People who dose additives into aquariums, feed ink or move small amounts of laboratory liquid need a small bench pump that they can set by eye and leave running. They time the dose. They need a peristaltic dosing pump, so that the liquid touches nothing but a tube they can replace.

The pump stands among bottles, sometimes to the left of them and sometimes to the right, so the tube ends must be able to leave on either side. Drips will fall on it and must not collect inside. It is wiped with water or ethanol. A blocked line must not damage it. When it stops, liquid must not run on or back through the tube.

The maker is a plastics moulder with a small assembly bench. Its moulds can have three side slides at most. Assemblers have screwdrivers and soldering irons but no alignment fixtures, so the pieces must find their own places.

| Need | Target or limit |
|---|---|
| Flow, set by the user | 25 mL/min or less, up to 55 mL/min or more |
| Stopped, with 0.5 m of level difference | no flow either way |
| Tube, already stocked by users | silicone, 3 mm bore, 5 mm outside; takes barbs for 3 mm hose |
| Supply, already owned | 24 V DC, barrel plug 5.5 x 2.1 mm, centre positive |
| Size with tube ends, without plug | 90 wide, 90 deep, 100 mm high |
| Mass without supply | 220 g |
| Tube change | no tools; at most 10 N from one finger and 30 N of push |
| Room air | 0 to 40 °C |
| Yearly volume | 30,000 |
| Factory cost | €16 |

# The design

**What turns the rollers**

The flow sets the speed. With a 3 mm bore and a pumping circle that fits a small head, I estimate 0.27 mL for each orbit of the rollers, still to be measured. I aim a little past the brief, at 19 to 65 mL/min, which is 70 to 240 orbits a minute. Small DC motors run at thousands of revolutions, so something must reduce the speed.

A stepper needs no reduction, but one with a 42 mm frame weighs around 200 g, nearly the whole allowance of 220 g. A geared DC motor costs more than a plain one, which hurts at €16, and a gearbox adds about 20 mm of length. My plain motor's tags end about 8 mm from the back wall. With the gearbox, the depth grows from 80.2 to more than 91 mm, over the limit of 90.

So I let the pump head be its own gearbox. The bare 2.3 mm motor shaft stands between three 11.2 mm rollers. The squeezed tube presses them on the shaft, which turns them by friction, and they roll round the tube like planet wheels. The reduction is 2 + 2 x 11.2 / 2.3 = 11.7, so the motor runs at 830 to 2,830 rpm. A size 385 motor for 24 V, 5,000 rpm and 39 ohm gives about 46 N mm per ampere. At an assumed drag of 5.8 N mm it draws 0.13 A, loses 5 V in its winding and could still reach about 4,000 rpm. The control board pulses the supply to bring that down to what the knob asks for; its circuit isn't drawn yet.

**The squeeze**

Two tube walls are 2 mm thick. To close the bore I want about 0.8 of that, a working gap of 1.6 mm. The race has a radius of 13.75 mm and the rollers reach 12.35 mm, which leaves 1.4 mm with everything rigid. Plays in the head and bending of race and shaft should open that to between 1.6 and 1.75 mm. I estimate 14.5 N on each roller at the tight end. This gap rests on two moulded sizes, so the roller is held to ±0.05 mm and the race to ±0.08 mm. With these, both on the diameter, it can run from 1.51 to 1.84 mm; sealing, grip and push there must be worked out.

The race wraps about 248° before the ports cut into it. With rollers 120° apart, two are always on it, so the next pinch closes before the last one opens. That is what stops liquid running through at rest; there are no valves.

The same force drives the pump. Two rollers pass 2 x 14.5 x 0.2 x 1.15 = 6.7 N mm before the shaft slips, and three pass 10. Against 5.8 N mm of drag that is a thin margin, and only at the tight end. The benefit is that a blocked line makes the shaft slip well below the motor's stall torque of about 28 N mm.

The rollers are acetal, which slides well on the pins. A PA6 carrier with three pins only keeps them apart, so it carries almost no load.

**A head that comes off by hand**

The head seats on a square motor plate with four equal notches, so it goes on in any quarter turn and the tube can leave left or right. I put the knob above the head. Beside it, the tube ends would lie in the way of the fingers in one of the two directions.

A spigot of 23.9 mm in a 24 mm dish centres the head on the shaft, which keeps the squeeze even. Plain hooks are the obvious way to hold it, but the plate leaves a leg only 3.9 mm long. At 1.15 mm thick and bent by the 0.5 mm overlap, its strain is 1.5 x 1.15 x 0.5 / 3.9² = 5.7%, too much for something used at every tube change. I make each latch a rocker on two torsion bars, 0.8 mm thick and 3.5 mm long, moulded in the acetal base. I estimate a strain of 2.3 to 2.5%, higher in the root corners.

Two rockers lock the head to the plate. Their hooks and ledges are undercut by 15°, so a pull draws them shut. The other two hold the cover to the base. Their tails lie in the plate's notches while the head is mounted, so the cover cannot be opened by mistake on the pump.

The tube lies in the ABS cover. In each port a keyhole with a 4.2 mm eye grips the 5 mm tube, and its 2.2 mm throat lets the tube pass when flattened. The cover is closed over the shaft's end. A shaft of 25 mm would need a hole there and turn 0.6 mm proud of it, where at up to 2,830 rpm it could wind in hair. I order the motor with a shaft of 22 mm, which ends 1.2 mm short of the cover's inside and still reaches past the length of roller that it drives.

**Heat and drips**

The case is ABS with 2.25 mm walls, in two shells that meet at a leaning seam. The face leans back 10° towards the user's eye. The motor's can may reach about 90 °C in a closed case, by estimate, which is too near the softening point of ABS. Only the motor plate touches the can, so only that piece is PC-ABS.

A collar 2.2 mm high stands round the motor's hole in the face and leads drips to the plate's low notch. The dish behind the head drains into the same notch, and the case has a drain in its underside.

**Moulds and bought parts**

At 30,000 a year every plastic piece that I make is injection moulded. The shells draw away from the seam, with bosses and holes along the draw. The plate's ledges and the base's hooks are formed where the mould halves meet through notches and windows, without slides. The cover uses all three slides allowed: two under its finger lugs and one for the keyholes. The knob needs two for its neck.

I buy the motor, tube, potentiometer with switch, lamp, socket, pads and screws. All nine screws in plastic are the same 2.9 x 9.5 mm size.

**Putting it together**

The motor goes on its plate with two M2.5 screws on wave washers. The plate's four posts drop into cups in the face, unequally spaced so that they fit one way, and are screwed from inside. The board follows with potentiometer and lamp already soldered, then its screws, the nut and the knob, which fits any of 18 teeth and needs a flat in its bore and on the shaft, to fit one way only. The socket goes in the rear shell, its leads are plugged in, and three screws close the case. For the head, the rollers go on the carrier, the tube is pulled round them, the cover slides over and the base snaps on. The head then clicks over the shaft, whose way in is eased by 15° lead-ins on the rollers.

**Check against the brief**

- Flow: 19 to 65 mL/min by estimate; to be tested at both ends of the knob.
- No flow at rest: two rollers are on the tube at every angle; leakage at 0.5 m to be tested.
- Tube and supply: met, with the 3 x 5 mm silicone tube and a 5.5 x 2.1 mm socket, wired centre positive.
- Tube ends left or right: met. They can also point up or down, but upward they lie in the way of the fingers at the knob, and downward the tails reach below the bench and must bend.
- Size: met within 90 x 90 x 100, at about 80 wide with tube ends, 80.2 deep and 86.5 mm high.
- Mass: met at 185 g against 220 g, of which the motor is 76 g.
- Tube change: no tools needed. I estimate 5.5 N on a lock at its stop and 8.4 N on a catch. Spreading the rollers takes 3 x 14.5 x (0.27 + 0.2) / 0.95 = 22 N of push, for which I allow 24. All to be tested.
- Blocked line: the drive should slip, but 6.7 N mm at 2,830 rpm rubs 2 W into the rollers and can melt them, so the board must cut the motor; to be tested, with wear of the rollers.
- Drips: drained, except from the knob's well, which leans back and needs a drain groove. Shaft, knob and lamp are not sealed; to be tested, and sealed if they leak.
- Wiping: water is harmless; ethanol can craze stressed ABS, so assembled pumps are to be tested.
- Room air: to be tested for motor temperature at 40 °C; that of the ABS collar, 0.5 mm from the can, must be worked out.
- Volume: the moulded pieces suit 30,000 a year.
- Cost: not costed; to be added up against €16 before release. The plain motor, the friction drive and the single size of screw for plastic serve it.

The weak spots stay open. The friction margin is small. The top lock's lever is 6.9 mm from the knob, so it takes a fingernail; the knob must move up. The catches may take a set if pressed too far, so they need a stop. With the head off, the shaft stands bare and can still wind in hair, so the pump must be switched off before the head is taken off; a switch worked by the head must be added. Bleach dripped on the head must be rinsed off, because acetal and PA6 do not bear it for long.

design.py (build123d, millimetres) builds the pieces and their assembly, and ends with product, the parts list, where each made piece names the folder of its shop programs. Its other words: bodies: what moves as one, the first standing still; joins: how the copies of a body hold; joints: a tree, each at 0 in the pose drawn; after: joints that move first; holds_by: the pair that keeps a setting, or hand, or load; flexible: thin and springy; stops: copies that meet at the end of a range; couples: gears, screws, belts and cables; cables: drawn only; order: each copy with the way it comes from, and how far; show: about six seconds of the product at work; comes_out: pulls right out; tube: a soft hose that may be pinched shut; planet: wheels on a carrier; limbs: a latch, tab or flap that bends as part of its piece; yearly: how many are made in a year; spec: the ratings, loads, sizes and flows of such a product; tolerances: datums, sizes and fits that matter, by piece. Part 1 of 2:

FILE: design.py
"""Mini peristaltic dosing pump, 24 V, 19 to 65 mL/min, with a snap-on head that the motor's shaft drives by friction."""

from math import acos, cos, degrees, pi, radians, sin, sqrt, tan

from build123d import *


# Case. Its back stands at y = 0; seam and face lean back, and levels count forward from the seam.
WIDTH, DEPTH, HEIGHT = 71, 80.2, 86.5
BOW, BELLY = 210, 21  # radius of the sides, and the height at which they are widest
TOP_R, LOW_R, BACK_R = 8.5, 10, 1.5
GAP, CHIN = 0.5, 7  # underside above the bench, at the seam and at the rim
TILT = 10
AXIS_Y, AXIS_Z = -42.7, 31  # where the pump's axis meets the seam
WALL, TAPER = 2.25, 0.6  # each shell narrows by TAPER from the seam
CORNER_R = 1.2  # inside, where the sides meet back and face
RIM, FACE, RIM_W, RIM_SLOPE = 12, 10, 2.3, 1
SEAM, LAND, LIP, LIP_PLAY = 0.3, 1.1, 1.6, 0.15
DRAFT, FINE_DRAFT, SHUT_OFF = 0.7, 0.5, 3  # of walls; of race, pins and bores; of faces where one half of a mould shuts on the other
SLOPE = tan(radians(DRAFT))
FOOT_X, FOOT_T = 18.5, 3.4
FOOT = [(-48.1, 1.6), (-48.3, 0.4), (-51.8, 0), (-58.6, 0), (-55.3, 6)]  # y, z
PAD_X, PAD_Y, PAD_D, PAD_T = 19, -8.5, 10, 1
KNOB_Y, WELL_D = 32, 14.8
WELL_WALL, POT_SEAT = 1.6, 4.3  # floor of the knob's well
TICKS, TICK_R, TICK = 5, 9.3, (1.4, 0.5, 0.25)
LAMP = (17.5, 44)
MOTOR_HOLE, COLLAR_T, COLLAR_H = 28.7, 1.2, 2.2  # a collar leads spills round the motor's hole, and out of the plate's low notch
DRAIN_W, DRAIN_L = 3, 4  # the case and the motor plate's dish drain at their lowest points
CASE_SCREWS = [(0, 46), (-24, -10), (24, -10)]
SINK_W, SINK_WALL, SINK_FLOOR = 6.4, 1.6, 2  # the case's screws are sunk in wells of the back
SOCKET_Z, SOCKET_SINK, SOCKET_SEAT = 51, 2, 16
SCREW_D, SCREW_L, BOSS_D, PILOT_D, PILOT_EXTRA, CLEAR_D = 2.9, 9.5, 6, 2.3, 0.9, 3.2  # one thread-forming screw for all plastic

# Motor plate; z = 0 is its front, on which the head seats.
PLATE, PLATE_R, PLATE_H, PLATE_T, SKIRT = 39, 8, 5.3, 2.8, 1.7
NOTCH_W = 5
DISH_D, DISH_H, MOTOR_SEAT = 24, 2.8, 4.8  # the dish centres the head on the shaft
LEAD_IN, LEAD_H = 0.8, 1.2  # at the mouths of dish and notches
POSTS = [(-14, 14), (14, 14), (-15, -14), (15, -14)]  # they fit one way only, with the drain down
POST_SINK, CUP_WALL, CUP_FLOOR = 4.5, 1.4, 2

# Drive: the tube presses three rollers on the shaft, and they orbit like planet wheels.
SHAFT_D, ROLLER_D, ROLLERS = 2.3, 11.2, 3
TUBE_D, TUBE_BORE, TUBE_Z, TUBE_END, LEG, LEG_X, SPLAY = 5, 3, 10.3, 44.5, 8.75, 12, 1
TUBE_FLAT, FLAT_ARC, TUBE_OPEN = TUBE_D - TUBE_BORE, 16, 4.7  # wall on wall for this angle each side of a roller, nearly round between two
TUBE_SLIT = 0.1
PINCH = 0.8 * TUBE_FLAT
HEAD_PLAY, HOOK_PLAY = 0.05, 0.1  # a side at spigot and ring, which are thin and give if they come out tight, and along the axis at the hooks
GIVE = 0.2  # about 15 N a roller take up these plays and bend locks, shaft and race, so the working gap is 1.6 to 1.75
RACE = SHAFT_D / 2 + ROLLER_D + PINCH - GIVE
ORBIT = (SHAFT_D + ROLLER_D) / 2
REDUCTION = 2 + 2 * ROLLER_D / SHAFT_D  # 11.7: at 0.27 mL an orbit, 830 to 2830 rpm give 19 to 65 mL/min
ROLLER_Z, ROLLER_L = 2.6, 15.3
ROLLER_LEAD = (0.4, 1.5)  # 15 degrees at each end, on which the shaft spreads the rollers
ROLLER_TRACK, PARTING = 6, (0.1, 0.3)  # a true cylinder, with draft only beyond it; a fine groove sinks the mould's parting line
ROLLER_WALL, ROLLER_WEB, HUB_D, HUB_PROUD, ROLLER_BORE = 1.5, 0.9, 5.2, 0.6, 2.75  # cored from both ends; only the hub takes thrust
CARRIER_Z, CARRIER_D, CARRIER_T, GATE_FLAT, PIN_D, PIN_L = 1.3, 19, 1.2, 8.8, 2.55, 13

# Head; z = 0 is the back of its base, and the ports point to -x.
HEAD_R, BASE_T, BASE_FLOOR = 16, 2, 1.2
SPIGOT_H, SPIGOT_T = 2.2, 1.1
SHOULDER, SHOULDER_EDGE, DOME_R, DOME_EDGE, HEAD_H, ROOF, EYE_D = 16.6, 0.5, 14.2, 2, 19.6, 1.5, 5
CEILING = ROLLER_Z + ROLLER_L + 0.5  # clear of the rollers' hubs, and 1.1 above the gate scars on their rims
PORT_X, PORT_W, SLOT_W = 19.7, 9.5, 5.4
CHEEK = [(-6, 14.7), (-13, 12.5), (-15.2, 10.4), (-15.2, 4)]
BROW_Z = 12.5  # between the ports the wall is flat, and slopes in from here
GRIP_X, GRIP_T, GRIP_D, THROAT = 14.6, 2.4, 4.2, 2.2  # the flattened tube passes the throat of a keyhole in each port, whose eye grips it
TONGUE_X, TONGUE_T, TONGUE_W, TONGUE_Z = 18.5, 0.9, 6.8, 6
LUG_W, LUG_IN, LUG_OUT, LUG_Z, FORK_W, FORK_IN = 6.2, 15.1, 18, 16, 3.8, 16.5
PEG, PEG_D = (-10.7, 14.7), 2
PEG_WEB = [(-14, 13.5), (-11.3, 16), (-8, 16), (-8, 13)]  # ties each peg to port and ear
RING_T, RING_Z = 0.9, 5
KEY_T = 1.2  # ribs from ring to tongues lie in the ports, so the cover fits one way only

# Four rockers twist two bars each, to 2.3 to 2.5% of strain. The locks, top and bottom, hook under the motor plate: 3.6 N on each lever
# frees them, and at 5.5 N it meets its stop. The catches, right and between the ports, hook over the cover: their tails take 6.5 N,
# and can be pressed only with the head off the plate, and only until the finger lands on the ear.
EAR_W, EAR_R, LATCH_W = 17, 2, 4
WINDOW, WINDOW_W, WINDOW_R, BAR_T, BAR_R = 11, 2, 0.7, 0.8, 0.25
SLIT, RELIEF = 0.8, 0.1  # keep the bars clear of the ports and of the motor plate
LOCK_IN, LOCK_OUT, CATCH_IN, CATCH_OUT = 17.5, 18.65, 16.6, 17.7  # the bars are flush with the rockers' outer faces
LEVER_OUT, LEVER_T, LEVER_KNEE, LEVER_END = 19.7, 1.1, 4.4, 6.6
LEVER_RIB = 1  # stiffens the lever, and meets its stop
TAIL_OUT, TAIL_KNEE, TAIL_END = 18.8, -1.2, -3.2
HOOK, HOOK_LAND, HOOK_Z, HOOK_END = 0.6, 0.2, -3.9, -5.1  # shallow hooks on long legs twist the bars less
UNDERCUT = tan(radians(15))  # of the locks' hooks and ledges: a pull draws them shut
LEDGE, LEDGE_T, LEDGE_W = LOCK_IN - HOOK_PLAY, 1.3, 7  # a rib under each notch of the plate
STEP_R, STEP_W, STEP_Z = CATCH_IN - HEAD_PLAY, 5, 5.4  # four steps on the cover: two for the catches, two stop the levers
LOCK_SWING, CATCH_SWING = 10.5, 9
LOCK_PIVOT = 0.2  # the bars bow as they twist, so a lock turns about this level, behind their middle

# Knob; z = 0 is the edge of its skirt.
KNOB_LEVEL, KNOB_H, KNOB_D, KNOB_NECK, KNOB_SKIRT = 9.6, 11.7, 10.8, 8.6, 13.8
KNOB_RIM, KNOB_CONE, KNOB_GRIP, KNOB_EDGE = 0.8, 3.6, 5, 0.5
KNOB_SEAT, KNOB_TIGHT, SPLINE = 5.8, 0.15, (0.46, 0.4)  # splines of the bore lie in the split shaft's grooves
POINTER, KNOB_TURN, KNOB_SET = (2.8, 0.7, 0.3), 300, 18

# Board; its origin lies under the knob.
BOARD_T, BOARD_LOW, BOARD_HIGH, BOARD_W, BOARD_TOP_W, BOARD_NOTCH = 1.6, -16, 16, 54, 46, 13.4
BOARD_SCREWS = [(-22.5, -11.5), (22.5, -11.5)]
PLUG_PINS = {"supply": [(-18.5, 12), (-16, 12)], "motor": [(-5, -10.5), (-5, -12.5)]}  # plus, minus; two unlike headers on the back
SUPPLY_HOLE, MOTOR_PIN_HOLE, PIN_HOLE, LAMP_HOLE, LUG_SLOT, PLUG_H = 1, 0.75, 1.1, 0.9, (2.2, 1.3), 6

# Bought units
MOTOR_D, MOTOR_L, MOTOR_CAP, MOTOR_BOSS, MOTOR_BOSS_H, MOTOR_HOLES, SHAFT_L = 27.7, 37.8, 5.5, 10, 2, 16, 22  # the shaft ends inside the closed cover
MOTOR_TAGS, MOTOR_TAG, MOTOR_SCREW_D, MOTOR_SCREW_L, MOTOR_THREAD_L = 18.3, (0.4, 2.8, 5), 2.5, 5, 3
WASHER_BORE, WASHER_D, WASHER_T = 2.7, 6, 0.5
POT_W, POT_H, POT_BUSH, POT_BUSH_L, POT_SHAFT, POT_SHAFT_L, POT_TEETH, POT_KNURL = 9.5, 10, 7, 5, 6, 15, 18, 7
POT_PINS = [(7.5, -2.5), (7.5, 0), (7.5, 2.5)]
SWITCH_PINS = [(-7.5, -2.5), (-7.5, 2.5)]
POT_LUGS = [(0, -4.8), (0, 4.8)]
LAMP_D, LAMP_H, LAMP_PITCH, SPACER_D, SPACER_L = 3, 5.2, 2.54, 4.5, 11
SOCKET_D, SOCKET_FLATS, SOCKET_L, SOCKET_FLANGE, SOCKET_TAG = 12, 11, 14, 13.8, (2.2, 0.4, 4.5)  # for a barrel plug 5.5 x 2.1

LEAN, RISE = cos(radians(TILT)), sin(radians(TILT))
SEAM_AT = Location((0, AXIS_Y, AXIS_Z), (90 - TILT, 0, 0))
HEAD_AT = SEAM_AT * Pos(0, 0, FACE + PLATE_H)
MOTOR_AT = HEAD_AT * Pos(0, 0, -MOTOR_SEAT)
POT_AT = SEAM_AT * Pos(0, KNOB_Y, POT_SEAT - POT_H)
BOARD_AT = POT_AT * Pos(0, 0, -BOARD_T)
SPACER_AT = SEAM_AT * Pos(*LAMP, POT_SEAT - POT_H)
SOCKET_AT = Location((0, -SOCKET_SINK, SOCKET_Z), (-90, 0, 0))
PORT_FACE = Plane(Location((-PORT_X, 0, BASE_T), (0, 90 + SHUT_OFF, 0)))
GRIP_FACE = Plane(Location((-GRIP_X, 0, SHOULDER), (0, 90 + DRAFT, 0)))
UP, DOWN = (Align.CENTER, Align.CENTER, Align.MIN), (Align.CENTER, Align.CENTER, Align.MAX)


def race(z):
    return RACE + (TUBE_Z - z) * tan(radians(FINE_DRAFT))


def outline(inset, level=None, low=GAP):
    """The case's outline, drawn in by inset: upright at the back, or leaning at a level."""
    foot, lean = (0, 1) if level is None else (AXIS_Z + level * RISE, LEAN)
    side = [(WIDTH / 2 - BOW + sqrt((BOW - inset) ** 2 - (z - BELLY) ** 2), (z - foot) / lean) for z in (low + inset, HEIGHT / 2, HEIGHT - inset)]
    with BuildSketch() as sketch:
        with BuildLine():
            right, left = ThreePointArc(*side), ThreePointArc(*[(-x, y) for x, y in side])
            Line(right @ 0, left @ 0)
            Line(right @ 1, left @ 1)
        make_face()
        fillet(sketch.vertices().group_by(Axis.Y)[-1], TOP_R - inset)
        fillet(sketch.vertices().group_by(Axis.Y)[0], LOW_R - inset)
    return Pos(0, 0, level or 0) * sketch.sketch


def drafted(d, height, angle):
    """A round feature that stands on z = 0, and narrows upward by angle."""
    with BuildPart() as cone:
        Cone(d / 2, d / 2 - height * tan(radians(angle)), height, align=UP)
    return cone.part


def rear_body(inset):
    return loft([Plane.XZ.offset(inset) * outline(inset + TAPER), SEAM_AT * outline(inset, 0)])


def screw_well(x, y, grow, level):
    """A well that draws straight back, and still lets a driver reach the leaning screw."""
    floor = SEAM_AT * Pos(x, y, level)
    drop = -floor.position.Y * tan(radians(TILT))
    mouth = Plane.XZ * Pos(x, floor.position.Z - drop / 2)
    width = SINK_W + 2 * grow
    with BuildSketch(floor) as start:
        SlotCenterToCenter(0.2, width, rotation=90)
    with BuildSketch(mouth) as end:
        SlotCenterToCenter(drop, width + 2 * TAPER, rotation=90)
    return loft([start.sketch, end.sketch])


def case_drain():
    with BuildPart() as cutter:
        with BuildSketch(Plane.XZ.offset((AXIS_Z - GAP) * RISE / LEAN - AXIS_Y + 0.5)), Locations((0, GAP + WALL / 2)):
            Rectangle(DRAIN_W + 0.5, 2 * WALL)
        extrude(amount=-DRAIN_L - 0.5, taper=SHUT_OFF)
    return cutter.part


def make_rear_shell():
    room = rear_body(WALL)
    room = fillet(room.faces().sort_by(Axis.Y)[-1].edges(), CORNER_R)
    rebate = SEAM_AT * loft([outline(LAND + 0.05, -LIP - 0.2), outline(LAND, 0)])
    wells = [(screw_well(x, y, SINK_WALL, 0), screw_well(x, y, 0, -SINK_FLOOR)) for x, y in CASE_SCREWS]
    body, drain = rear_body(0), case_drain()
    with BuildPart() as shell:
        add(body)
        fillet(shell.faces().sort_by(Axis.Y)[-1].edges(), BACK_R)
        add([room, rebate, drain], mode=Mode.SUBTRACT)
        add([tube for tube, _ in wells])
        add([well for _, well in wells], mode=Mode.SUBTRACT)
        for x, y in CASE_SCREWS:
            with Locations(Location((SEAM_AT * Pos(x, y, -SINK_FLOOR / 2)).position, (90, 0, 0))):
                Cylinder(CLEAR_D / 2 + 0.15, 2 * SINK_FLOOR, mode=Mode.SUBTRACT)
        with Locations(SOCKET_AT * Pos(0, 0, -WALL)):
            add(drafted(SOCKET_SEAT + 3.6, WALL + SOCKET_SINK / 2, -5))
        with Locations(SOCKET_AT):
            add(drafted(SOCKET_SEAT, SOCKET_SINK, -5), mode=Mode.SUBTRACT)
        with BuildSketch(SOCKET_AT):
            Circle(SOCKET_D / 2 + 0.1)
            Rectangle(2 * SOCKET_D, SOCKET_FLATS + 0.2, mode=Mode.INTERSECT)
        extrude(amount=-WALL, mode=Mode.SUBTRACT)
    return shell.part


def front_room(inset, top):
    """The inside of the front shell up to the level top; its chin is thicker, to carry the lip."""
    share, mouth = top / RIM, outline(inset, 0, GAP + 0.4)
    return loft([Pos(0, 0, -LIP) * outline(inset - 0.05, 0, GAP + 0.4), mouth, outline(inset + share * TAPER, top, GAP + share * (CHIN - GAP))], ruled=True)


def foot_blade(x):
    """The wedge that bounds a foot's sides."""
    with BuildPart() as blade:
        with BuildSketch(Plane.XZ):
            with Locations((x, 0)):
                Trapezoid(FOOT_T, RIM, 90 - SHUT_OFF, align=(Align.CENTER, Align.MIN))
        extrude(amount=HEIGHT)
    return blade.part


def foot(x):
    with BuildPart() as fin:
        with BuildSketch(SEAM_AT.inverse() * Plane.YZ.location) as side:
            Polygon(*FOOT, align=None)
            fillet(side.vertices().group_by(Axis.Y)[0], 1.2)
        extrude(amount=WIDTH / 2, both=True)
        add(foot_blade(x), mode=Mode.INTERSECT)
    return fin.part


def screw_boss(length):
    """Stands on z = 0 and grows toward its root; the pilot hole goes on into the wall."""
    return drafted(BOSS_D, length, -DRAFT), drafted(PILOT_D, length + PILOT_EXTRA, DRAFT)


def make_front_shell():
    inside = FACE - WALL
    body = loft([outline(0, 0), outline(TAPER, RIM, CHIN)])
    recess = loft([outline(TAPER + RIM_W + RIM_SLOPE, FACE, CHIN - 0.4), outline(TAPER + RIM_W, RIM, CHIN)])
    lip = loft([Pos(0, 0, -LIP) * outline(LAND + LIP_PLAY + 0.05, 0, GAP + 0.3), outline(LAND + LIP_PLAY, 0)])
    seam = extrude(outline(-2, 0) - outline(SEAM, 0), SEAM)
    room, feet = front_room(WALL, inside), [foot(-FOOT_X), foot(FOOT_X)]
    room = fillet(room.faces().sort_by(Axis.Z)[-1].edges(), CORNER_R)
    bosses = [(screw_boss(inside), [(x, y, 0) for x, y in CASE_SCREWS]),
              (screw_boss(inside - POT_SEAT + POT_H), [(x, KNOB_Y + y, POT_SEAT - POT_H) for x, y in BOARD_SCREWS])]
    with BuildPart() as shell:
        add(body)
        fillet(shell.faces().sort_by(Axis.Z)[-1].edges(), 0.7)
        add([lip, *feet])
        add([recess, room, seam], mode=Mode.SUBTRACT)
        for (boss, pilot), places in bosses:
            with Locations(*places):
                add(boss)
                add(pilot, mode=Mode.SUBTRACT)
        # cups for the motor plate's posts
        with Locations((0, 0, FACE - POST_SINK)), Locations(*POSTS):
            with Locations((0, 0, -CUP_FLOOR)):
                add(drafted(BOSS_D + 2 * CUP_WALL + 0.4, POST_SINK, -1))
            add(drafted(BOSS_D + 0.4, POST_SINK, -1), mode=Mode.SUBTRACT)
            Hole(CLEAR_D / 2 + 0.1, CUP_FLOOR)
        with Locations((0, 0, FACE)):
            add(drafted(MOTOR_HOLE + 2 * COLLAR_T, COLLAR_H, 1))
        with Locations((0, 0, inside)):
            add(drafted(MOTOR_HOLE, WALL + COLLAR_H, -DRAFT), mode=Mode.SUBTRACT)
        # well for the potentiometer's nut
        with Locations((0, KNOB_Y, POT_SEAT)):
            add(drafted(WELL_D + 2 * WELL_WALL, inside - POT_SEAT, -1))
        with Locations((0, KNOB_Y, POT_SEAT + WELL_WALL)):
            add(drafted(WELL_D, FACE - POT_SEAT, -1), mode=Mode.SUBTRACT)
        with Locations((0, KNOB_Y, FACE)):
            Hole(POT_BUSH / 2 + 0.15, FACE)
            with PolarLocations(TICK_R, TICKS, 90 - KNOB_TURN / 2, KNOB_TURN, endpoint=True):
                Box(*TICK, align=DOWN, mode=Mode.SUBTRACT)
        with Locations((*LAMP, FACE)):
            CounterSinkHole(LAMP_D / 2 + 0.05, LAMP_D / 2 + 0.55, WALL)
        with Locations((*LAMP, inside)):  # leads the lamp in
            Cone(LAMP_D / 2 + 0.85, LAMP_D / 2 + 0.05, 0.8, align=UP, mode=Mode.SUBTRACT)
    return shell.part


def prism(points, width):
    """An outline in x and z, centred on y = 0."""
    with BuildPart() as part:
        with BuildSketch(Plane.XZ):
            Polygon(*points, align=None)
        extrude(amount=width / 2, both=True)
    return part.part


def notch():
    mouth, knee, low = [LEDGE + (HOOK_Z - z) * tan(radians(SHUT_OFF)) for z in (0, -LEAD_H, -PLATE_H)]
    floor = prism([(mouth - LEAD_IN, 0), (knee, -LEAD_H), (low, -PLATE_H), (PLATE, -PLATE_H), (PLATE, 0)], PLATE)
    with BuildPart() as cutter:
        with BuildSketch(), Locations((PLATE / 2, 0)):
            Rectangle(2 * NOTCH_W, NOTCH_W)
        extrude(amount=-PLATE_H, taper=SHUT_OFF)
        add(floor, mode=Mode.INTERSECT)
    return cutter.part


def make_motor_plate():
    (post, pilot), cutter = screw_boss(PLATE_H + POST_SINK - PLATE_T), notch()
    dish, edge = DISH_D / 2, HOOK_Z + HOOK_PLAY
    ledge = prism([(LEDGE - LEDGE_T, -PLATE_T), (LEDGE - LEDGE_T, edge + LEDGE_T * UNDERCUT), (LEDGE, edge), (PLATE / 2 - 1, edge), (PLATE / 2 - 1, -PLATE_T)], LEDGE_W)
    drain = Rot(0, 0, -90) * prism([(dish - 1, 0), (dish - 1, -DISH_H), (dish + 0.2, -DISH_H), (dish + LEAD_IN, -1), (LEDGE, -1), (LEDGE, 0)], DRAIN_W)
    with BuildPart() as plate:
        with BuildSketch():
            RectangleRounded(PLATE, PLATE, PLATE_R)
        extrude(amount=-PLATE_H, taper=-1)
        fillet(plate.faces().sort_by(Axis.Z)[-1].edges(), 0.4)
        with BuildSketch(Plane.XY.offset(-PLATE_T)):
            RectangleRounded(PLATE - 2 * SKIRT, PLATE - 2 * SKIRT, PLATE_R - SKIRT)
        extrude(amount=PLATE_T - PLATE_H, taper=-1, mode=Mode.SUBTRACT)
        with Locations((0, 0, -MOTOR_SEAT)):
            Cone(dish + SKIRT, dish + SKIRT + 0.2, MOTOR_SEAT - PLATE_T, align=UP)
        Cone(dish - DISH_H * SLOPE, dish, DISH_H, align=DOWN, mode=Mode.SUBTRACT)
        Cone(dish - LEAD_H * SLOPE, dish + LEAD_IN - 0.1, LEAD_H, align=DOWN, mode=Mode.SUBTRACT)
        Hole(MOTOR_BOSS / 2 + 0.05)
        with GridLocations(MOTOR_HOLES, 0, 2, 1):
            Hole(MOTOR_SCREW_D / 2 + 0.2)
        with Locations((0, 0, -PLATE_H - POST_SINK)), Locations(*POSTS):
            add(post)
            add(pilot, mode=Mode.SUBTRACT)
        with PolarLocations(0, 4):
            add(ledge)
            add(cutter, mode=Mode.SUBTRACT)
        add(drain, mode=Mode.SUBTRACT)
    return plate.part


def lock():
    tip, out, inner = LOCK_IN - HOOK, LOCK_OUT, LEVER_OUT - LEVER_T
    rocker = prism([(LOCK_IN, BASE_T), (LOCK_IN, HOOK_Z), (tip, HOOK_Z + HOOK * UNDERCUT), (tip, HOOK_Z - HOOK_LAND), (LOCK_IN, HOOK_END), (out - 0.1, HOOK_END), (out, 0),
                    (out, BASE_T), (LEVER_OUT, LEVER_KNEE), (LEVER_OUT - 0.05, LEVER_END), (inner, LEVER_END), (inner - 0.05, LEVER_KNEE)], LATCH_W)
    return rocker + prism([(LOCK_IN, BASE_T), (out, BASE_T), (inner, LEVER_END), (LOCK_IN, STEP_Z + 0.3)], LEVER_RIB)


def catch():
    tip, out, face = CATCH_IN - HOOK, CATCH_OUT, STEP_Z + HOOK_PLAY
    return prism([(CATCH_IN, 0), (CATCH_IN, face), (tip, face), (tip, face + HOOK_LAND), (CATCH_IN, LEVER_END), (out - 0.1, LEVER_END), (out, BASE_T),
                  (out, 0.2), (TAIL_OUT, TAIL_KNEE), (TAIL_OUT, TAIL_END), (LOCK_IN + 0.4, TAIL_END), (LOCK_IN, TAIL_END + 0.6), (LOCK_IN, TAIL_KNEE)], LATCH_W)


def window(inner, outer):
    """Frees a rocker and its two bars, and leaves fillets at their roots."""
    with BuildSketch() as sketch:
        with Locations((outer - BAR_T - WINDOW_W / 2, 0)):
            RectangleRounded(WINDOW_W, WINDOW, WINDOW_R)
        with Locations((inner, 0)):
            Rectangle(WINDOW_W, LATCH_W, align=(Align.MIN, Align.CENTER), mode=Mode.SUBTRACT)
        fillet(sketch.vertices().group_by(Axis.X)[-1].sort_by(Axis.Y)[1:3], BAR_R)
    return sketch.sketch


def make_head_base():
    rockers = [(90, LOCK_OUT, window(LOCK_IN, LOCK_OUT), lock()), (0, CATCH_OUT, window(CATCH_IN, CATCH_OUT), catch())]
    spigot, ring = DISH_D / 2 - HEAD_PLAY, race(BASE_T) - HEAD_PLAY
    with BuildPart() as base:
        with BuildSketch():
            Polygon(*PEG_WEB[::-1], align=None)
            with Locations((-PORT_X, LEG)):
                Rectangle(PORT_X, PORT_W, align=(Align.MIN, Align.CENTER))
            mirror(about=Plane.XZ)
            Circle(HEAD_R)
            for angle, edge, opening, _ in rockers:
                with PolarLocations(edge - EAR_W / 4, 2, angle):
                    RectangleRounded(EAR_W / 2, EAR_W, EAR_R)
                with PolarLocations(0, 2, angle):
                    add(opening, mode=Mode.SUBTRACT)
            with Locations((-CATCH_OUT - SLIT / 2, 0)):  # frees the bars under the ports
                SlotOverall(WINDOW, SLIT, rotation=90, mode=Mode.SUBTRACT)
            Circle(EYE_D / 2, mode=Mode.SUBTRACT)
        extrude(amount=BASE_T)
        with PolarLocations(LOCK_OUT - BAR_T / 2, 2, 90):
            Box(WINDOW_W, WINDOW - 2 * WINDOW_R, RELIEF, align=UP, mode=Mode.SUBTRACT)
        for angle, *_, rocker in rockers:
            with PolarLocations(0, 2, angle):
                add(rocker)
        with BuildSketch(Plane.XZ):  # spigot, and the ring that centres the cover
            Polygon((spigot, 0), (spigot - SPIGOT_T, 0), (spigot - SPIGOT_T + 0.05, -SPIGOT_H), (spigot - 0.3, -SPIGOT_H), (spigot - (SPIGOT_H - 0.4) * SLOPE, 0.4 - SPIGOT_H), align=None)
            Polygon((ring, BASE_T), (race(RING_Z) - HEAD_PLAY, RING_Z), (ring - RING_T, RING_Z), (ring - RING_T - 0.05, BASE_T), align=None)
        revolve(axis=Axis.Z)
        with Locations((0, 0, BASE_FLOOR)):
            add(drafted(CARRIER_D + 0.4, BASE_T - BASE_FLOOR, -20), mode=Mode.SUBTRACT)
        with BuildSketch(Plane.XY.offset(BASE_T)), Locations((-TONGUE_X, LEG), (-TONGUE_X, -LEG)):
            Rectangle(TONGUE_X - sqrt((ring - RING_T / 2) ** 2 - LEG**2), KEY_T, align=(Align.MIN, Align.CENTER))
        extrude(amount=RING_Z - BASE_T - 0.5, taper=DRAFT)
        with BuildSketch(Plane.XY.offset(BASE_T)), Locations((-TONGUE_X, LEG), (-TONGUE_X, -LEG)):
            Rectangle(TONGUE_T, TONGUE_W)
        extrude(amount=TONGUE_Z - BASE_T, taper=DRAFT)
        with Locations((*PEG, BASE_T), (PEG[0], -PEG[1], BASE_T)):
            add(drafted(PEG_D, TONGUE_Z - BASE_T, 1))
        fillet(base.edges().filter_by(GeomType.CIRCLE).group_by(Axis.Z)[-1], 0.7)
    return base.part


def arch(width, start, end):
    """A round-topped section along x, from the cover's rim over the tube."""
    spread = (TUBE_Z - BASE_T) * SLOPE
    with BuildPart() as part:
        with BuildSketch(Plane.YZ.offset(start)):
            with BuildLine():
                top = ThreePointArc((width / 2 - spread, TUBE_Z), (0, TUBE_Z + width / 2 - spread), (spread - width / 2, TUBE_Z))
                Polyline(top @ 1, (-width / 2, BASE_T), (width / 2, BASE_T), top @ 0)
            make_face()
        extrude(amount=end - start)
    return part.part


def keyhole():
    """The way through a port's rib: a funnel above the tongue, the throat and the eye."""
    low, side = TONGUE_Z + 0.4, SLOT_W / 2 - (TONGUE_Z + 0.4 - BASE_T) * SLOPE
    with BuildPart() as part:
        with BuildSketch(Plane.YZ.offset(-GRIP_X)):
            Polygon((0, BASE_T), (SLOT_W / 2, BASE_T), (side, low), (THROAT / 2, low + side - THROAT / 2), (THROAT / 2, TUBE_Z), (0, TUBE_Z), align=None)
            mirror(about=Plane.YZ)
            with Locations((0, TUBE_Z)):
                Circle(GRIP_D / 2)
        extrude(amount=-GRIP_T)
    return part.part


def make_head_cover():
    port, legs = arch(PORT_W, -PORT_X, 0), [(0, LEG), (0, -LEG)]
    slots = [arch(SLOT_W, -PORT_X, -GRIP_X - GRIP_T), keyhole(), split(arch(SLOT_W, -PORT_X, 0), GRIP_FACE)]
    brow = prism([(-PORT_X, BASE_T), (CHEEK[-1][0] - 0.1, BASE_T), (CHEEK[-1][0], BROW_Z), (-DOME_R - 0.2, SHOULDER), (-PORT_X, SHOULDER)], 2 * CHEEK[-1][1])
    with BuildPart() as cover:
        with Locations((0, 0, BASE_T)):
            add(drafted(2 * HEAD_R, SHOULDER - BASE_T, DRAFT))
        with BuildSketch(Plane.XY.offset(BASE_T)):
            Polygon(*CHEEK, (0, CHEEK[-1][1]), align=None)
            mirror(about=Plane.XZ)
        extrude(amount=SHOULDER - BASE_T, taper=DRAFT)
        fillet(cover.faces().sort_by(Axis.Z)[-1].edges(), SHOULDER_EDGE)
        add(brow, mode=Mode.SUBTRACT)
        with Locations(*legs):
            add(port)
        split(bisect_by=PORT_FACE)
        with Locations((0, 0, SHOULDER)):
            add(drafted(2 * DOME_R, HEAD_H - SHOULDER, 1))
        fillet(cover.faces().sort_by(Axis.Z)[-1].edges(), DOME_EDGE)
        with BuildSketch(Plane.XY.offset(LUG_Z)):
            with PolarLocations(LUG_IN, 2, 90):
                Rectangle(LUG_OUT - LUG_IN, LUG_W, align=(Align.MIN, Align.CENTER))
            with PolarLocations(FORK_IN, 2, 90):
                Rectangle(LUG_W, FORK_W, align=(Align.MIN, Align.CENTER), mode=Mode.SUBTRACT)
        extrude(amount=HEAD_H - LUG_Z, taper=DRAFT)
        with BuildSketch(Plane.XY.offset(LUG_Z)), PolarLocations(DOME_R + 0.3, 2, 90):  # a web ties each lug to the dome
            Rectangle(2, LUG_W)
        extrude(amount=HEAD_H - DOME_EDGE - LUG_Z, taper=DRAFT)
        with BuildSketch(Plane.XY.offset(BASE_T)), PolarLocations(STEP_R, 4):
            Rectangle(STEP_R - DOME_R, STEP_W, align=(Align.MAX, Align.CENTER))
        extrude(amount=STEP_Z - BASE_T, taper=FINE_DRAFT)
        # race, with a lead-in for the tube, and the room for the rollers' ends
        top, ends = SHOULDER - ROOF, DOME_R - ROOF
        with BuildSketch(Plane.XZ):
            Polygon((0, BASE_T), (race(BASE_T) + 0.5, BASE_T), (race(BASE_T + LEAD_H), BASE_T + LEAD_H), (race(top), top), (ends, top), (ends - 0.05, HEAD_H - ROOF),
                    (ends - 0.5, CEILING), (0, CEILING), align=None)
        revolve(axis=Axis.Z, mode=Mode.SUBTRACT)
        with Locations(*legs):
            add(slots, mode=Mode.SUBTRACT)
        with BuildSketch(Plane.XY.offset(BASE_T)):
            with Locations((-TONGUE_X, LEG), (-TONGUE_X, -LEG)):
                Rectangle(TONGUE_T + 0.2, TONGUE_W + 0.2)
        extrude(amount=TONGUE_Z + 0.2 - BASE_T, taper=DRAFT, mode=Mode.SUBTRACT)
    return cover.part


def make_roller():
    """Alike at both ends; shaft and tube run on its cylindrical track."""
    r, bore, end, rim = ROLLER_D / 2, ROLLER_BORE / 2, ROLLER_L / 2, ROLLER_L / 2 - HUB_PROUD
    knee, fine = rim - ROLLER_LEAD[1], tan(radians(FINE_DRAFT))
    with BuildPart() as roller:
        with BuildSketch(Plane.XZ):
            Polygon((bore, 0), (r - PARTING[0], 0), (r, PARTING[1]), (r, ROLLER_TRACK / 2), (r - (knee - ROLLER_TRACK / 2) * fine, knee), (r - ROLLER_LEAD[0], rim),
                    (r - ROLLER_WALL, rim), (r - ROLLER_WALL - 0.1, ROLLER_WEB / 2), (HUB_D / 2 + 0.1, ROLLER_WEB / 2), (HUB_D / 2, end), (bore + 0.4, end),
                    (bore + end * fine, end - 0.4), align=None)
            mirror(about=Plane.XZ)
        revolve(axis=Axis.Z)
    return roller.part


def make_carrier():
    pin = drafted(PIN_D, PIN_L, FINE_DRAFT)
    with BuildPart() as carrier:
        Cylinder(CARRIER_D / 2, CARRIER_T, align=UP)
        split(bisect_by=Plane.YZ.offset(-GATE_FLAT))
        Hole(SHAFT_D / 2 + 0.7)
        with Locations((0, 0, CARRIER_T)), PolarLocations(ORBIT, ROLLERS):
            add(pin)
        chamfer(carrier.edges().group_by(Axis.Z)[-1], 0.6)
    return carrier.part


def tube_section(angle, thick, inset):
    """The tube where it lies on the race, drawn in by inset; it keeps its girth as it is flattened."""
    wide = thick + (TUBE_D - thick) * pi / 2
    with BuildSketch(Rot(0, 0, angle) * Plane.XZ.location) as sketch, Locations((RACE - thick / 2, 0)):
        SlotOverall(wide - 2 * inset, max(thick - 2 * inset, TUBE_SLIT), rotation=90)
    return sketch.sketch


def tube_body(inset):
    """From the middle roller outward: a flat, the pocket between two rollers, a flat to the race's end, and the round leg."""
    span, race_end = 360 / ROLLERS - 2 * FLAT_ARC, 90 + degrees(acos((LEG + TUBE_D / 2) / RACE))
    first, last = tube_section(0, TUBE_FLAT, inset), tube_section(race_end, TUBE_FLAT, inset)
    pocket = [tube_section(FLAT_ARC + span * a / 180, TUBE_FLAT + (TUBE_OPEN - TUBE_FLAT) * sin(radians(a)), inset) for a in range(0, 181, 30)]
    with BuildPart() as body:
        revolve(first, Axis.Z, FLAT_ARC)
        loft(pocket)
        revolve(pocket[-1], Axis.Z, race_end - FLAT_ARC - span)
        with BuildSketch(Plane.YZ.offset(-LEG_X), mode=Mode.PRIVATE) as port, Locations((LEG, 0)):
            Circle(TUBE_D / 2 - inset)
        loft([last, port.sketch])
        with BuildLine() as leg:
            Line((-LEG_X, LEG), (-PORT_X, LEG))
            TangentArc((-PORT_X, LEG), (-TUBE_END, LEG + SPLAY), tangent=(-1, 0))
        sweep(port.sketch, leg.wire())
        mirror(about=Plane.XZ)
    return body.part


def make_tube():
    """The rollers and the ports' eyes stand in it by their squeeze."""
    outside, bore = tube_body(0), tube_body(TUBE_FLAT / 2)
    with BuildPart() as tube:
        add(outside)
        add(bore, mode=Mode.SUBTRACT)
    return tube.part


def make_knob():
    """Its bore takes a 6 mm shaft with 18 teeth."""
    seat, bore = POT_SEAT + POT_SHAFT_L - KNOB_LEVEL, (POT_SHAFT - KNOB_TIGHT) / 2
    with BuildPart() as knob:
        with BuildSketch(Plane.XZ):
            Polygon((KNOB_SKIRT / 2 - 1.3, 0), (KNOB_SKIRT / 2, 0), (KNOB_SKIRT / 2, KNOB_RIM), (KNOB_NECK / 2, KNOB_CONE), (KNOB_NECK / 2, KNOB_GRIP), (KNOB_D / 2, KNOB_GRIP),
                    (KNOB_D / 2, KNOB_H - KNOB_EDGE), (KNOB_D / 2 - KNOB_EDGE, KNOB_H), (0, KNOB_H), (0, seat), (bore, seat),
                    (bore + KNOB_SEAT * tan(radians(FINE_DRAFT)), seat - KNOB_SEAT), (POT_SHAFT / 2 + 0.3, seat - POT_KNURL + 0.2), align=None)
        revolve(axis=Axis.Z)
        with BuildSketch(Plane.XY.offset(seat)), PolarLocations(POT_SHAFT / 2, POT_TEETH, 180 / POT_TEETH):
            Rectangle(*SPLINE)
        extrude(amount=-KNOB_SEAT, taper=FINE_DRAFT)
        with Locations(Location((0, (KNOB_D - POINTER[0]) / 2, KNOB_H), 90)):
            Box(*POINTER, align=DOWN, mode=Mode.SUBTRACT)
    return knob.part


LAMP_PINS = [(LAMP[0] + side * LAMP_PITCH / 2, LAMP[1] - KNOB_Y) for side in (-1, 1)]


def board_outline():
    with BuildSketch() as sketch:
        Polygon((-BOARD_W / 2, BOARD_LOW), (BOARD_W / 2, BOARD_LOW), (BOARD_W / 2, 0), (BOARD_TOP_W / 2, BOARD_HIGH), (-BOARD_TOP_W / 2, BOARD_HIGH), (-BOARD_W / 2, 0), align=None)
        with Locations((0, CASE_SCREWS[0][1] - KNOB_Y)):
            Rectangle(BOARD_NOTCH, BOARD_NOTCH, mode=Mode.SUBTRACT)
        fillet(sketch.vertices(), 2)
    return sketch.sketch


def make_board():
    holes = {CLEAR_D: BOARD_SCREWS, PIN_HOLE: POT_PINS + SWITCH_PINS, LAMP_HOLE: LAMP_PINS, SUPPLY_HOLE: PLUG_PINS["supply"], MOTOR_PIN_HOLE: PLUG_PINS["motor"]}
    plan = board_outline()
    with BuildPart() as board:
        with BuildSketch():
            add(plan)
            for d, places in holes.items():
                with Locations(*places):
                    Circle(d / 2, mode=Mode.SUBTRACT)
            with Locations(*POT_LUGS):
                SlotOverall(*LUG_SLOT, mode=Mode.SUBTRACT)
        extrude(amount=BOARD_T)
    return board.part


def make_motor():
    with BuildPart() as motor:
        Cylinder(MOTOR_D / 2, MOTOR_L - MOTOR_CAP, align=DOWN)
        fillet(motor.faces().sort_by(Axis.Z)[-1].edges(), 0.9)
        Cylinder(MOTOR_D / 2 - 0.5, MOTOR_L, align=DOWN)
        Cylinder(MOTOR_BOSS / 2, MOTOR_BOSS_H, align=UP)
        Hole(SHAFT_D / 2 + 0.02, MOTOR_CAP + 0.1)
        with GridLocations(MOTOR_HOLES, 0, 2, 1):
            Hole(MOTOR_SCREW_D / 2, 2 * MOTOR_THREAD_L)
        with Locations((0, 0, -MOTOR_L)):
            Cylinder(MOTOR_BOSS / 2, MOTOR_TAG[2] / 2, align=DOWN)
            with GridLocations(MOTOR_TAGS, 0, 2, 1):
                Box(*MOTOR_TAG, align=DOWN)
    return motor.part


def make_motor_shaft():
    with BuildPart() as shaft:
        with Locations((0, 0, SHAFT_L)):
            Cylinder(SHAFT_D / 2, SHAFT_L + MOTOR_CAP, align=DOWN)
        chamfer(shaft.edges().group_by(Axis.Z)[-1], 0.3)
    return shaft.part


def make_potentiometer():
    with BuildPart() as body:
        Box(POT_W + 1, POT_W, POT_H, align=UP)
        fillet(body.edges().filter_by(Axis.Z), 0.8)
        with Locations((0, 0, POT_H / 2)):
            Box(2 * POT_PINS[0][0] + 1, POT_W - 1, 1.6)
            with Locations(*POT_PINS, *SWITCH_PINS):
                Box(0.5, 0.9, POT_H - 1.5, align=DOWN)
            with Locations(*POT_LUGS):
                Box(1.8, 0.8, POT_H - 1.5, align=DOWN)
        Cylinder(POT_BUSH / 2, POT_H + POT_BUSH_L, align=UP)
        with Locations((0, 0, POT_H - 2)):
            Cylinder(POT_SHAFT / 2 + 0.06, POT_SHAFT_L, align=UP, mode=Mode.SUBTRACT)
    return body.part


def make_potentiometer_shaft():
    with BuildPart() as shaft:
        with Locations((0, 0, POT_H + POT_SHAFT_L)):
            Cylinder(POT_SHAFT / 2, POT_SHAFT_L + 1.9, align=DOWN)
            chamfer(shaft.edges().sort_by(Axis.Z)[-1], 0.5)
            Box(1, POT_SHAFT, POT_KNURL, align=DOWN, mode=Mode.SUBTRACT)
            with PolarLocations(POT_SHAFT / 2, POT_TEETH, 180 / POT_TEETH):
                Box(0.5, 0.4, POT_KNURL, align=DOWN, mode=Mode.SUBTRACT)
    return shaft.part


def make_nut(d, across, height):
    with BuildPart() as nut:
        with BuildSketch():
            RegularPolygon(across / 2, 6, major_radius=False)
            Circle(d / 2, mode=Mode.SUBTRACT)
        extrude(amount=height)
    return nut.part


def make_lamp():
    with BuildPart() as lamp:
        Cylinder(LAMP_D / 2, LAMP_H, align=UP)
        fillet(lamp.edges().sort_by(Axis.Z)[-1], LAMP_D / 2 - 0.1)
        Cylinder(LAMP_D / 2 + 0.4, 1, align=UP)
        with GridLocations(LAMP_PITCH, 0, 2, 1):
            Box(0.5, 0.5, SPACER_L + BOARD_T + 1, align=DOWN)
    return lamp.part


def make_lamp_spacer():
    with BuildPart() as spacer:
        Cylinder(SPACER_D / 2, SPACER_L, align=UP)
        with GridLocations(LAMP_PITCH, 0, 2, 1):
            Hole(LAMP_HOLE / 2)
    return spacer.part


def make_socket():
    with BuildPart() as body:
        Cylinder(SOCKET_D / 2, SOCKET_L, align=DOWN)
        Box(SOCKET_D, SOCKET_FLATS, SOCKET_L, align=DOWN, mode=Mode.INTERSECT)
        Cylinder(SOCKET_FLANGE / 2, SOCKET_SINK, align=UP)
        chamfer(body.edges().group_by(Axis.Z)[-1], 0.5)
        Hole(3.15, 8)
    return body.part


def make_socket_contacts():
    with BuildPart() as metal:
        with Locations((0, 0, -8)):
            Cylinder(1, 9, align=UP)
        fillet(metal.edges().group_by(Axis.Z)[-1], 0.6)
        with Locations((0, 0, -SOCKET_L)), GridLocations(0, 4, 1, 3):
            Box(*SOCKET_TAG, align=DOWN)
    return metal.part


def make_screw(d, length, head_d, head_h, point):
    with BuildPart() as screw:
        Cylinder(head_d / 2, head_h, align=UP)
        fillet(screw.edges().sort_by(Axis.Z)[-1], 0.45 * head_h)
        Cylinder(d / 2, length - point, align=DOWN)
        with Locations((0, 0, -length)):
            Cone(max(0.1 * d, d / 2 - point), d / 2, point, align=UP)
        with Locations((0, 0, head_h)), PolarLocations(0, 2, angular_range=180):
            Box(d, 0.22 * d, 0.55 * head_h, align=DOWN, mode=Mode.SUBTRACT)
    return screw.part


def make_washer():
    with BuildPart() as washer:
        Cylinder(WASHER_D / 2, WASHER_T, align=UP)
        Hole(WASHER_BORE / 2)
    return washer.part


def make_pad():
    with BuildPart() as pad:
        Cone(PAD_D / 2 - 0.8, PAD_D / 2, PAD_T, align=DOWN)
    return pad.part

if __name__ == "__main__":
    roller, pad, washer = make_roller(), make_pad(), make_washer()
    screw, motor_screw = make_screw(SCREW_D, SCREW_L, 5.5, 2.4, 2.3), make_screw(MOTOR_SCREW_D, MOTOR_SCREW_L, 5, 2.1, 0.3)
    flip, setting = Rot(180, 0, 0), Rot(0, 0, KNOB_TURN / 2 - KNOB_SET)
    slope = TAPER / (-AXIS_Y + (AXIS_Z - GAP) * tan(radians(TILT)))  # of the case's underside
    assembly = Compound(children=[
        SEAM_AT * make_front_shell(),  # Front shell-1
        Location() * make_rear_shell(),  # Rear shell-1
        *[SEAM_AT * Pos(x, y, -SINK_FLOOR) * flip * screw for x, y in CASE_SCREWS],  # Screw
        *[Location((x, PAD_Y, GAP + TAPER + slope * PAD_Y), (degrees(slope), 0, 0)) * pad for x in (-PAD_X, PAD_X)],  # Rubber pad
        HEAD_AT * make_motor_plate(),  # Motor plate-1
        *[SEAM_AT * Pos(x, y, FACE - POST_SINK - CUP_FLOOR) * flip * screw for x, y in POSTS],  # Screw
        MOTOR_AT * make_motor(),  # Motor-1
        MOTOR_AT * make_motor_shaft(),  # Motor shaft-1
        *[HEAD_AT * Pos(x, 0, -DISH_H) * washer for x in (-MOTOR_HOLES / 2, MOTOR_HOLES / 2)],  # Wave washer
        *[HEAD_AT * Pos(x, 0, WASHER_T - DISH_H) * motor_screw for x in (-MOTOR_HOLES / 2, MOTOR_HOLES / 2)],  # Motor screw
        HEAD_AT * make_head_base(),  # Head base-1
        HEAD_AT * make_head_cover(),  # Head cover-1
        HEAD_AT * Pos(0, 0, CARRIER_Z) * make_carrier(),  # Carrier-1
        *[HEAD_AT * Pos(0, 0, ROLLER_Z + ROLLER_L / 2) * at * roller for at in PolarLocations(ORBIT, ROLLERS)],  # Roller
        HEAD_AT * Pos(0, 0, TUBE_Z) * make_tube(),  # Pump tube-1
        BOARD_AT * make_board(),  # Control board-1
        *[BOARD_AT * Pos(x, y) * flip * screw for x, y in BOARD_SCREWS],  # Screw
        POT_AT * make_potentiometer(),  # Potentiometer-1
        POT_AT * setting * make_potentiometer_shaft(),  # Potentiometer shaft-1
        POT_AT * Pos(0, 0, POT_H + WELL_WALL) * make_nut(POT_BUSH, 10, 2),  # Potentiometer nut-1
        SEAM_AT * Pos(0, KNOB_Y, KNOB_LEVEL) * setting * make_knob(),  # Knob-1
        SPACER_AT * make_lamp_spacer(),  # Lamp spacer-1
        SPACER_AT * Pos(0, 0, SPACER_L) * make_lamp(),  # Lamp-1
        SOCKET_AT * make_socket(),  # Power socket-1
        SOCKET_AT * make_socket_contacts(),  # Socket contacts-1
        SOCKET_AT * Pos(0, 0, -WALL) * flip * make_nut(SOCKET_D, 14, 4.3),  # Socket nut-1
    ])


def point(frame, *at):
    return [round(v, 3) for v in (frame * Pos(*at)).position]


def copies(name, *numbers):
    return [f"{name}-{n}" for n in numbers]


FORWARD, BACKWARD = [0, -LEAN, RISE], [0, LEAN, -RISE]
MOTOR = "small brushed DC motor 385, 24 V, 5000 rpm, 39 ohm, with long shaft 2.3 x 22 and suppression capacitors"
POT = "PCB potentiometer 9 mm, 10k linear, with switch 30 V 1 A, M7 bush, splined shaft 15"
SOCKET = "DC barrel socket, panel 5.5 x 2.1, M12, 24 V 1 A"
LOCKS, CATCHES = {"top latch": 90, "bottom latch": 270}, {"right catch": 0, "port catch": 180}
PRESSED, HEAD_OFF, COVER_OFF = dict.fromkeys(LOCKS, LOCK_SWING), 24, 20
ROLLER_NAMES = copies("Roller", 1, 2, 3)
SHAFT_GRIP = [[name, other] for name in ROLLER_NAMES for other in ("Pump tube-1", "Motor shaft-1")]  # the squeezed tube presses each roller on the shaft
SLACK = [((-12, -24, 56), [-1, 0.3, 0]), ((-22, -12, 59), [0, 1, 0.3]), ((-17, -7, 72), [0, 0, 1])]  # lets the case open far enough to unplug it


def limb(name, angle, inner, outer, low, level, way, swing):
    """A rocker of the head's base, given for the +x side and turned by angle; it turns in the plane of its bars, at level."""
    side = LATCH_W / 2 + BAR_R
    corners = point(Rot(0, 0, angle), inner - HOOK - 0.02, -side, low - 0.1), point(Rot(0, 0, angle), LEVER_OUT + 0.1, side, LEVER_END + 0.1)
    return {"name": name, "of": "Head base-1", "box": [list(map(min, *corners)), list(map(max, *corners))], "range": [0, swing],
            "at": point(HEAD_AT * Rot(0, 0, angle), outer - BAR_T / 2, 0, level), "axis": point(Rot(90 - TILT, 0, angle), 0, way, 0)}


def lead(colour, pin, *way):
    """A wire along way, a list of places and directions, to its plug on the board."""
    return {"d": 1.3, "finish": f"{colour} plastic", "through": [["frame", *stop] for stop in (*way, (point(BOARD_AT, *pin, -PLUG_H), FORWARD))]}


product = {
    "name": "Mini peristaltic dosing pump",
    "yearly": 30000,
    "pieces": {
        "Front shell": {"folder": "front_shell", "material": "ABS", "finish": "#303032 plastic"},
        "Rear shell": {"folder": "rear_shell", "material": "ABS", "finish": "#303032 plastic"},
        "Motor plate": {"folder": "motor_plate", "material": "PC-ABS", "finish": "#2c2a29 plastic"},  # it bears the motor's heat
        "Head base": {"folder": "head_base", "material": "acetal (POM)", "finish": "#2a72c8 plastic"},
        "Head cover": {"folder": "head_cover", "material": "ABS", "finish": "#2a72c8 plastic"},
        "Roller": {"folder": "roller", "material": "acetal (POM)", "finish": "white plastic"},
        "Carrier": {"folder": "carrier", "material": "PA6", "finish": "white plastic"},
        "Pump tube": {"bought": "silicone pump tube 3 x 5, 55 Shore A, cut to 125", "material": "silicone", "finish": "#dfe1e4 plastic", "flexible": True, "tube": TUBE_D},
        "Knob": {"folder": "knob", "material": "ABS", "finish": "black plastic"},
        "Control board": {"folder": "control_board", "material": "FR4", "finish": "green plastic"},
        "Motor": {"bought": MOTOR, "material": "steel", "finish": "zinc steel", "grams": 75,
                  "threads": [{"male": False, "d": MOTOR_SCREW_D, "pitch": 0.45, "from": [x, 0, 0], "to": [x, 0, -MOTOR_THREAD_L]} for x in (-MOTOR_HOLES / 2, MOTOR_HOLES / 2)]},
        "Motor shaft": {"bought": MOTOR, "material": "stainless steel", "finish": "steel", "grams": 0.9},
        "Potentiometer": {"bought": POT, "material": "zinc steel", "finish": "zinc steel", "grams": 3.6,
                          "threads": [{"male": True, "d": POT_BUSH, "pitch": 0.75, "from": [0, 0, POT_H + 0.5], "to": [0, 0, POT_H + POT_BUSH_L]}]},
        "Potentiometer shaft": {"bought": POT, "material": "aluminium", "finish": "aluminium", "grams": 1.1},
        "Potentiometer nut": {"bought": "thin panel nut M7x0.75, hexagon 10, 2 thick, brass", "material": "brass", "finish": "nickel", "grams": 0.9,
                              "threads": [{"male": False, "d": POT_BUSH, "pitch": 0.75, "from": [0, 0, 0], "to": [0, 0, 2]}]},
        "Lamp": {"bought": "red LED 3 mm, 2 V 20 mA, long leads", "material": "epoxy", "finish": "red plastic", "grams": 0.2},
        "Lamp spacer": {"bought": "LED spacer 4.5 x 11 for a 3 mm LED, nylon", "material": "pa66", "finish": "black plastic", "grams": 0.2},
        "Power socket": {"bought": SOCKET, "material": "pa6, glass-filled", "finish": "black plastic", "grams": 2,
                         "threads": [{"male": True, "d": SOCKET_D, "pitch": 1, "from": [0, 0, -SOCKET_L], "to": [0, 0, 0]}]},
        "Socket contacts": {"bought": SOCKET, "material": "brass, nickel-plated", "finish": "nickel", "grams": 0.4},
        "Socket nut": {"bought": "panel nut M12x1, hexagon 14, 4.3 thick, brass", "material": "brass", "finish": "nickel", "grams": 2,
                       "threads": [{"male": False, "d": SOCKET_D, "pitch": 1, "from": [0, 0, 0], "to": [0, 0, 4.3]}]},
        "Screw": {"bought": "TAPPING 2.9x9.5"},
        "Motor screw": {"bought": "ISO7045 M2.5x5", "material": "stainless steel A2", "finish": "stainless steel"},
        "Wave washer": {"bought": "DIN137 M2.5", "material": "stainless steel A2", "finish": "stainless steel"},
        "Rubber pad": {"bought": "FOOT 10x1"},
    },
    "bodies": {"frame": ["Front shell-1"], "knob": ["Knob-1", "Potentiometer shaft-1"], "shaft": ["Motor shaft-1"],
               "head": ["Head base-1"], "cover": ["Head cover-1", "Pump tube-1"], "carrier": ["Carrier-1"], **{f"roller {n + 1}": [name] for n, name in enumerate(ROLLER_NAMES)}},
    "joins": [["Knob-1", "Potentiometer shaft-1", "press"],
              ["Potentiometer-1", "Control board-1", "solder"], ["Lamp-1", "Control board-1", "solder"],
              *[[name, "Rear shell-1", "glue"] for name in copies("Rubber pad", 1, 2)]],
    "joints": [
        {"name": "knob", "type": "hinge", "on": "frame", "moves": "knob", "at": point(POT_AT, 0, 0, POT_H), "axis": BACKWARD, "range": [-KNOB_SET, KNOB_TURN - KNOB_SET],
         "holds_by": ["Potentiometer shaft-1", "Potentiometer-1"]},
        {"name": "motor", "type": "hinge", "on": "frame", "moves": "shaft", "at": point(MOTOR_AT, 0, 0, 0), "axis": FORWARD},
        # The head also goes on turned by any quarter turn
        {"name": "head", "type": "slide", "on": "frame", "moves": "head", "at": point(HEAD_AT, 0, 0, 0), "axis": FORWARD, "range": [0, HEAD_OFF], "comes_out": True,
         "after": PRESSED, "holds_by": ["top latch", "Motor plate-1"]},
        # The cover is opened with the head off the shaft; tube, rollers and carrier then lift out
        {"name": "cover", "type": "slide", "on": "head", "moves": "cover", "at": point(HEAD_AT, 0, 0, BASE_T), "axis": FORWARD, "range": [0, COVER_OFF], "comes_out": True,
         "after": {**PRESSED, "head": HEAD_OFF, **dict.fromkeys(CATCHES, CATCH_SWING)}, "holds_by": ["right catch", "Head cover-1"]},
        {"name": "carrier", "type": "hinge", "on": "head", "moves": "carrier", "at": point(HEAD_AT, 0, 0, CARRIER_Z), "axis": FORWARD},
        *[{"name": f"roller {n + 1}", "type": "hinge", "on": "carrier", "moves": f"roller {n + 1}", "at": point(HEAD_AT * at, 0, 0, TUBE_Z), "axis": FORWARD}
          for n, at in enumerate(PolarLocations(ORBIT, ROLLERS))]],
    "limbs": [*[limb(name, angle, LOCK_IN, LOCK_OUT, HOOK_END, LOCK_PIVOT, -1, LOCK_SWING) for name, angle in LOCKS.items()],
              *[limb(name, angle, CATCH_IN, CATCH_OUT, TAIL_END, BASE_T / 2, 1, CATCH_SWING) | {"after": {**PRESSED, "head": HEAD_OFF}} for name, angle in CATCHES.items()]],
    "stops": [{"joint": name, "at": LOCK_SWING, "between": [name, "Head cover-1"]} for name in LOCKS],
    # The friction drive creeps a little, and slips when the head is blocked or off the shaft
    "couples": [{"follows": "carrier", "drive": "motor", "ratio": 1 / REDUCTION, "between": ["Roller-1", "Motor shaft-1"], "friction": True, "planet": True},
                *[{"follows": f"roller {n + 1}", "drive": "motor", "ratio": -SHAFT_D / ROLLER_D * (1 - 1 / REDUCTION), "between": [name, "Motor shaft-1"], "friction": True, "planet": True}
                  for n, name in enumerate(ROLLER_NAMES)]],
    "cables": [*[lead(colour, pin, (point(SOCKET_AT, 0, y, -SOCKET_L - SOCKET_TAG[2]), [0, -1, 0]), *[([x, back, z + y], way) for (x, back, z), way in SLACK])
                 for colour, y, pin in zip(("red", "black"), (0, -4), PLUG_PINS["supply"])],
               *[lead(colour, pin, (point(MOTOR_AT, x, MOTOR_TAG[1] / 2, -MOTOR_L - 3), [0, RISE, LEAN]))
                 for colour, x, pin in zip(("red", "black"), (-MOTOR_TAGS / 2, MOTOR_TAGS / 2), PLUG_PINS["motor"])]],
    "order": [
        {"put": ["Front shell-1"]},
        {"group": "drive", "steps": [{"put": ["Motor plate-1"]}, {"put": ["Motor-1", "Motor shaft-1"], "from": BACKWARD, "travel": 30},
                                     {"put": copies("Wave washer", 1, 2), "from": FORWARD, "travel": 8}, {"put": copies("Motor screw", 1, 2), "from": FORWARD, "travel": 12}]},
        {"put": ["@drive"], "from": FORWARD, "travel": 55},
        {"put": copies("Screw", 4, 5, 6, 7), "from": BACKWARD, "travel": 45},
        {"group": "control", "steps": [{"put": ["Control board-1"]}, {"put": ["Potentiometer-1", "Potentiometer shaft-1"], "from": FORWARD, "travel": 10},
                                       {"put": ["Lamp spacer-1"], "from": FORWARD, "travel": 10}, {"put": ["Lamp-1"], "from": FORWARD, "travel": 20}]},
        {"put": ["@control"], "from": BACKWARD, "travel": 55},
        {"put": copies("Screw", 8, 9), "from": BACKWARD, "travel": 30},
        {"put": ["Potentiometer nut-1"], "from": FORWARD, "travel": 20},
        {"put": ["Knob-1"], "from": FORWARD, "travel": 15},
        {"group": "back", "steps": [{"put": ["Rear shell-1"]}, {"put": ["Power socket-1", "Socket contacts-1"], "from": [0, 1, 0], "travel": 25},
                                    {"put": ["Socket nut-1"], "from": [0, -1, 0], "travel": 45}, {"put": copies("Rubber pad", 1, 2), "from": [0, 0, -1], "travel": 5}]},
        {"put": ["@back"], "from": BACKWARD, "travel": 50},
        {"put": copies("Screw", 1, 2, 3), "from": BACKWARD, "travel": 55},
        # The tube is pulled taut round the rollers on their pins, and its legs are pressed into the keyholes as the cover goes over it
        {"group": "cassette", "steps": [{"put": ["Carrier-1"]}, {"put": ROLLER_NAMES, "from": FORWARD, "travel": 18}, {"put": ["Pump tube-1"], "from": FORWARD, "travel": 15},
                                        {"put": ["Head cover-1"], "from": FORWARD, "travel": 22}, {"put": ["Head base-1"], "from": BACKWARD, "travel": 10}]},
        {"put": ["@cassette"], "from": FORWARD, "travel": 25}],
    "show": [{"move": {"knob": 200}, "seconds": 1}, {"light": True, "seconds": 0.3}, {"move": {"motor": 720 * REDUCTION}, "seconds": 2.5, "steady": True},
             {"move": {"knob": -KNOB_SET}, "seconds": 0.6}, {"light": False, "seconds": 0.1}, {"move": PRESSED, "seconds": 0.3}, {"move": {"head": HEAD_OFF}, "seconds": 0.7},
             {"move": {"head": 0}, "seconds": 0.6}, {"move": dict.fromkeys(LOCKS, 0), "seconds": 0.2}],
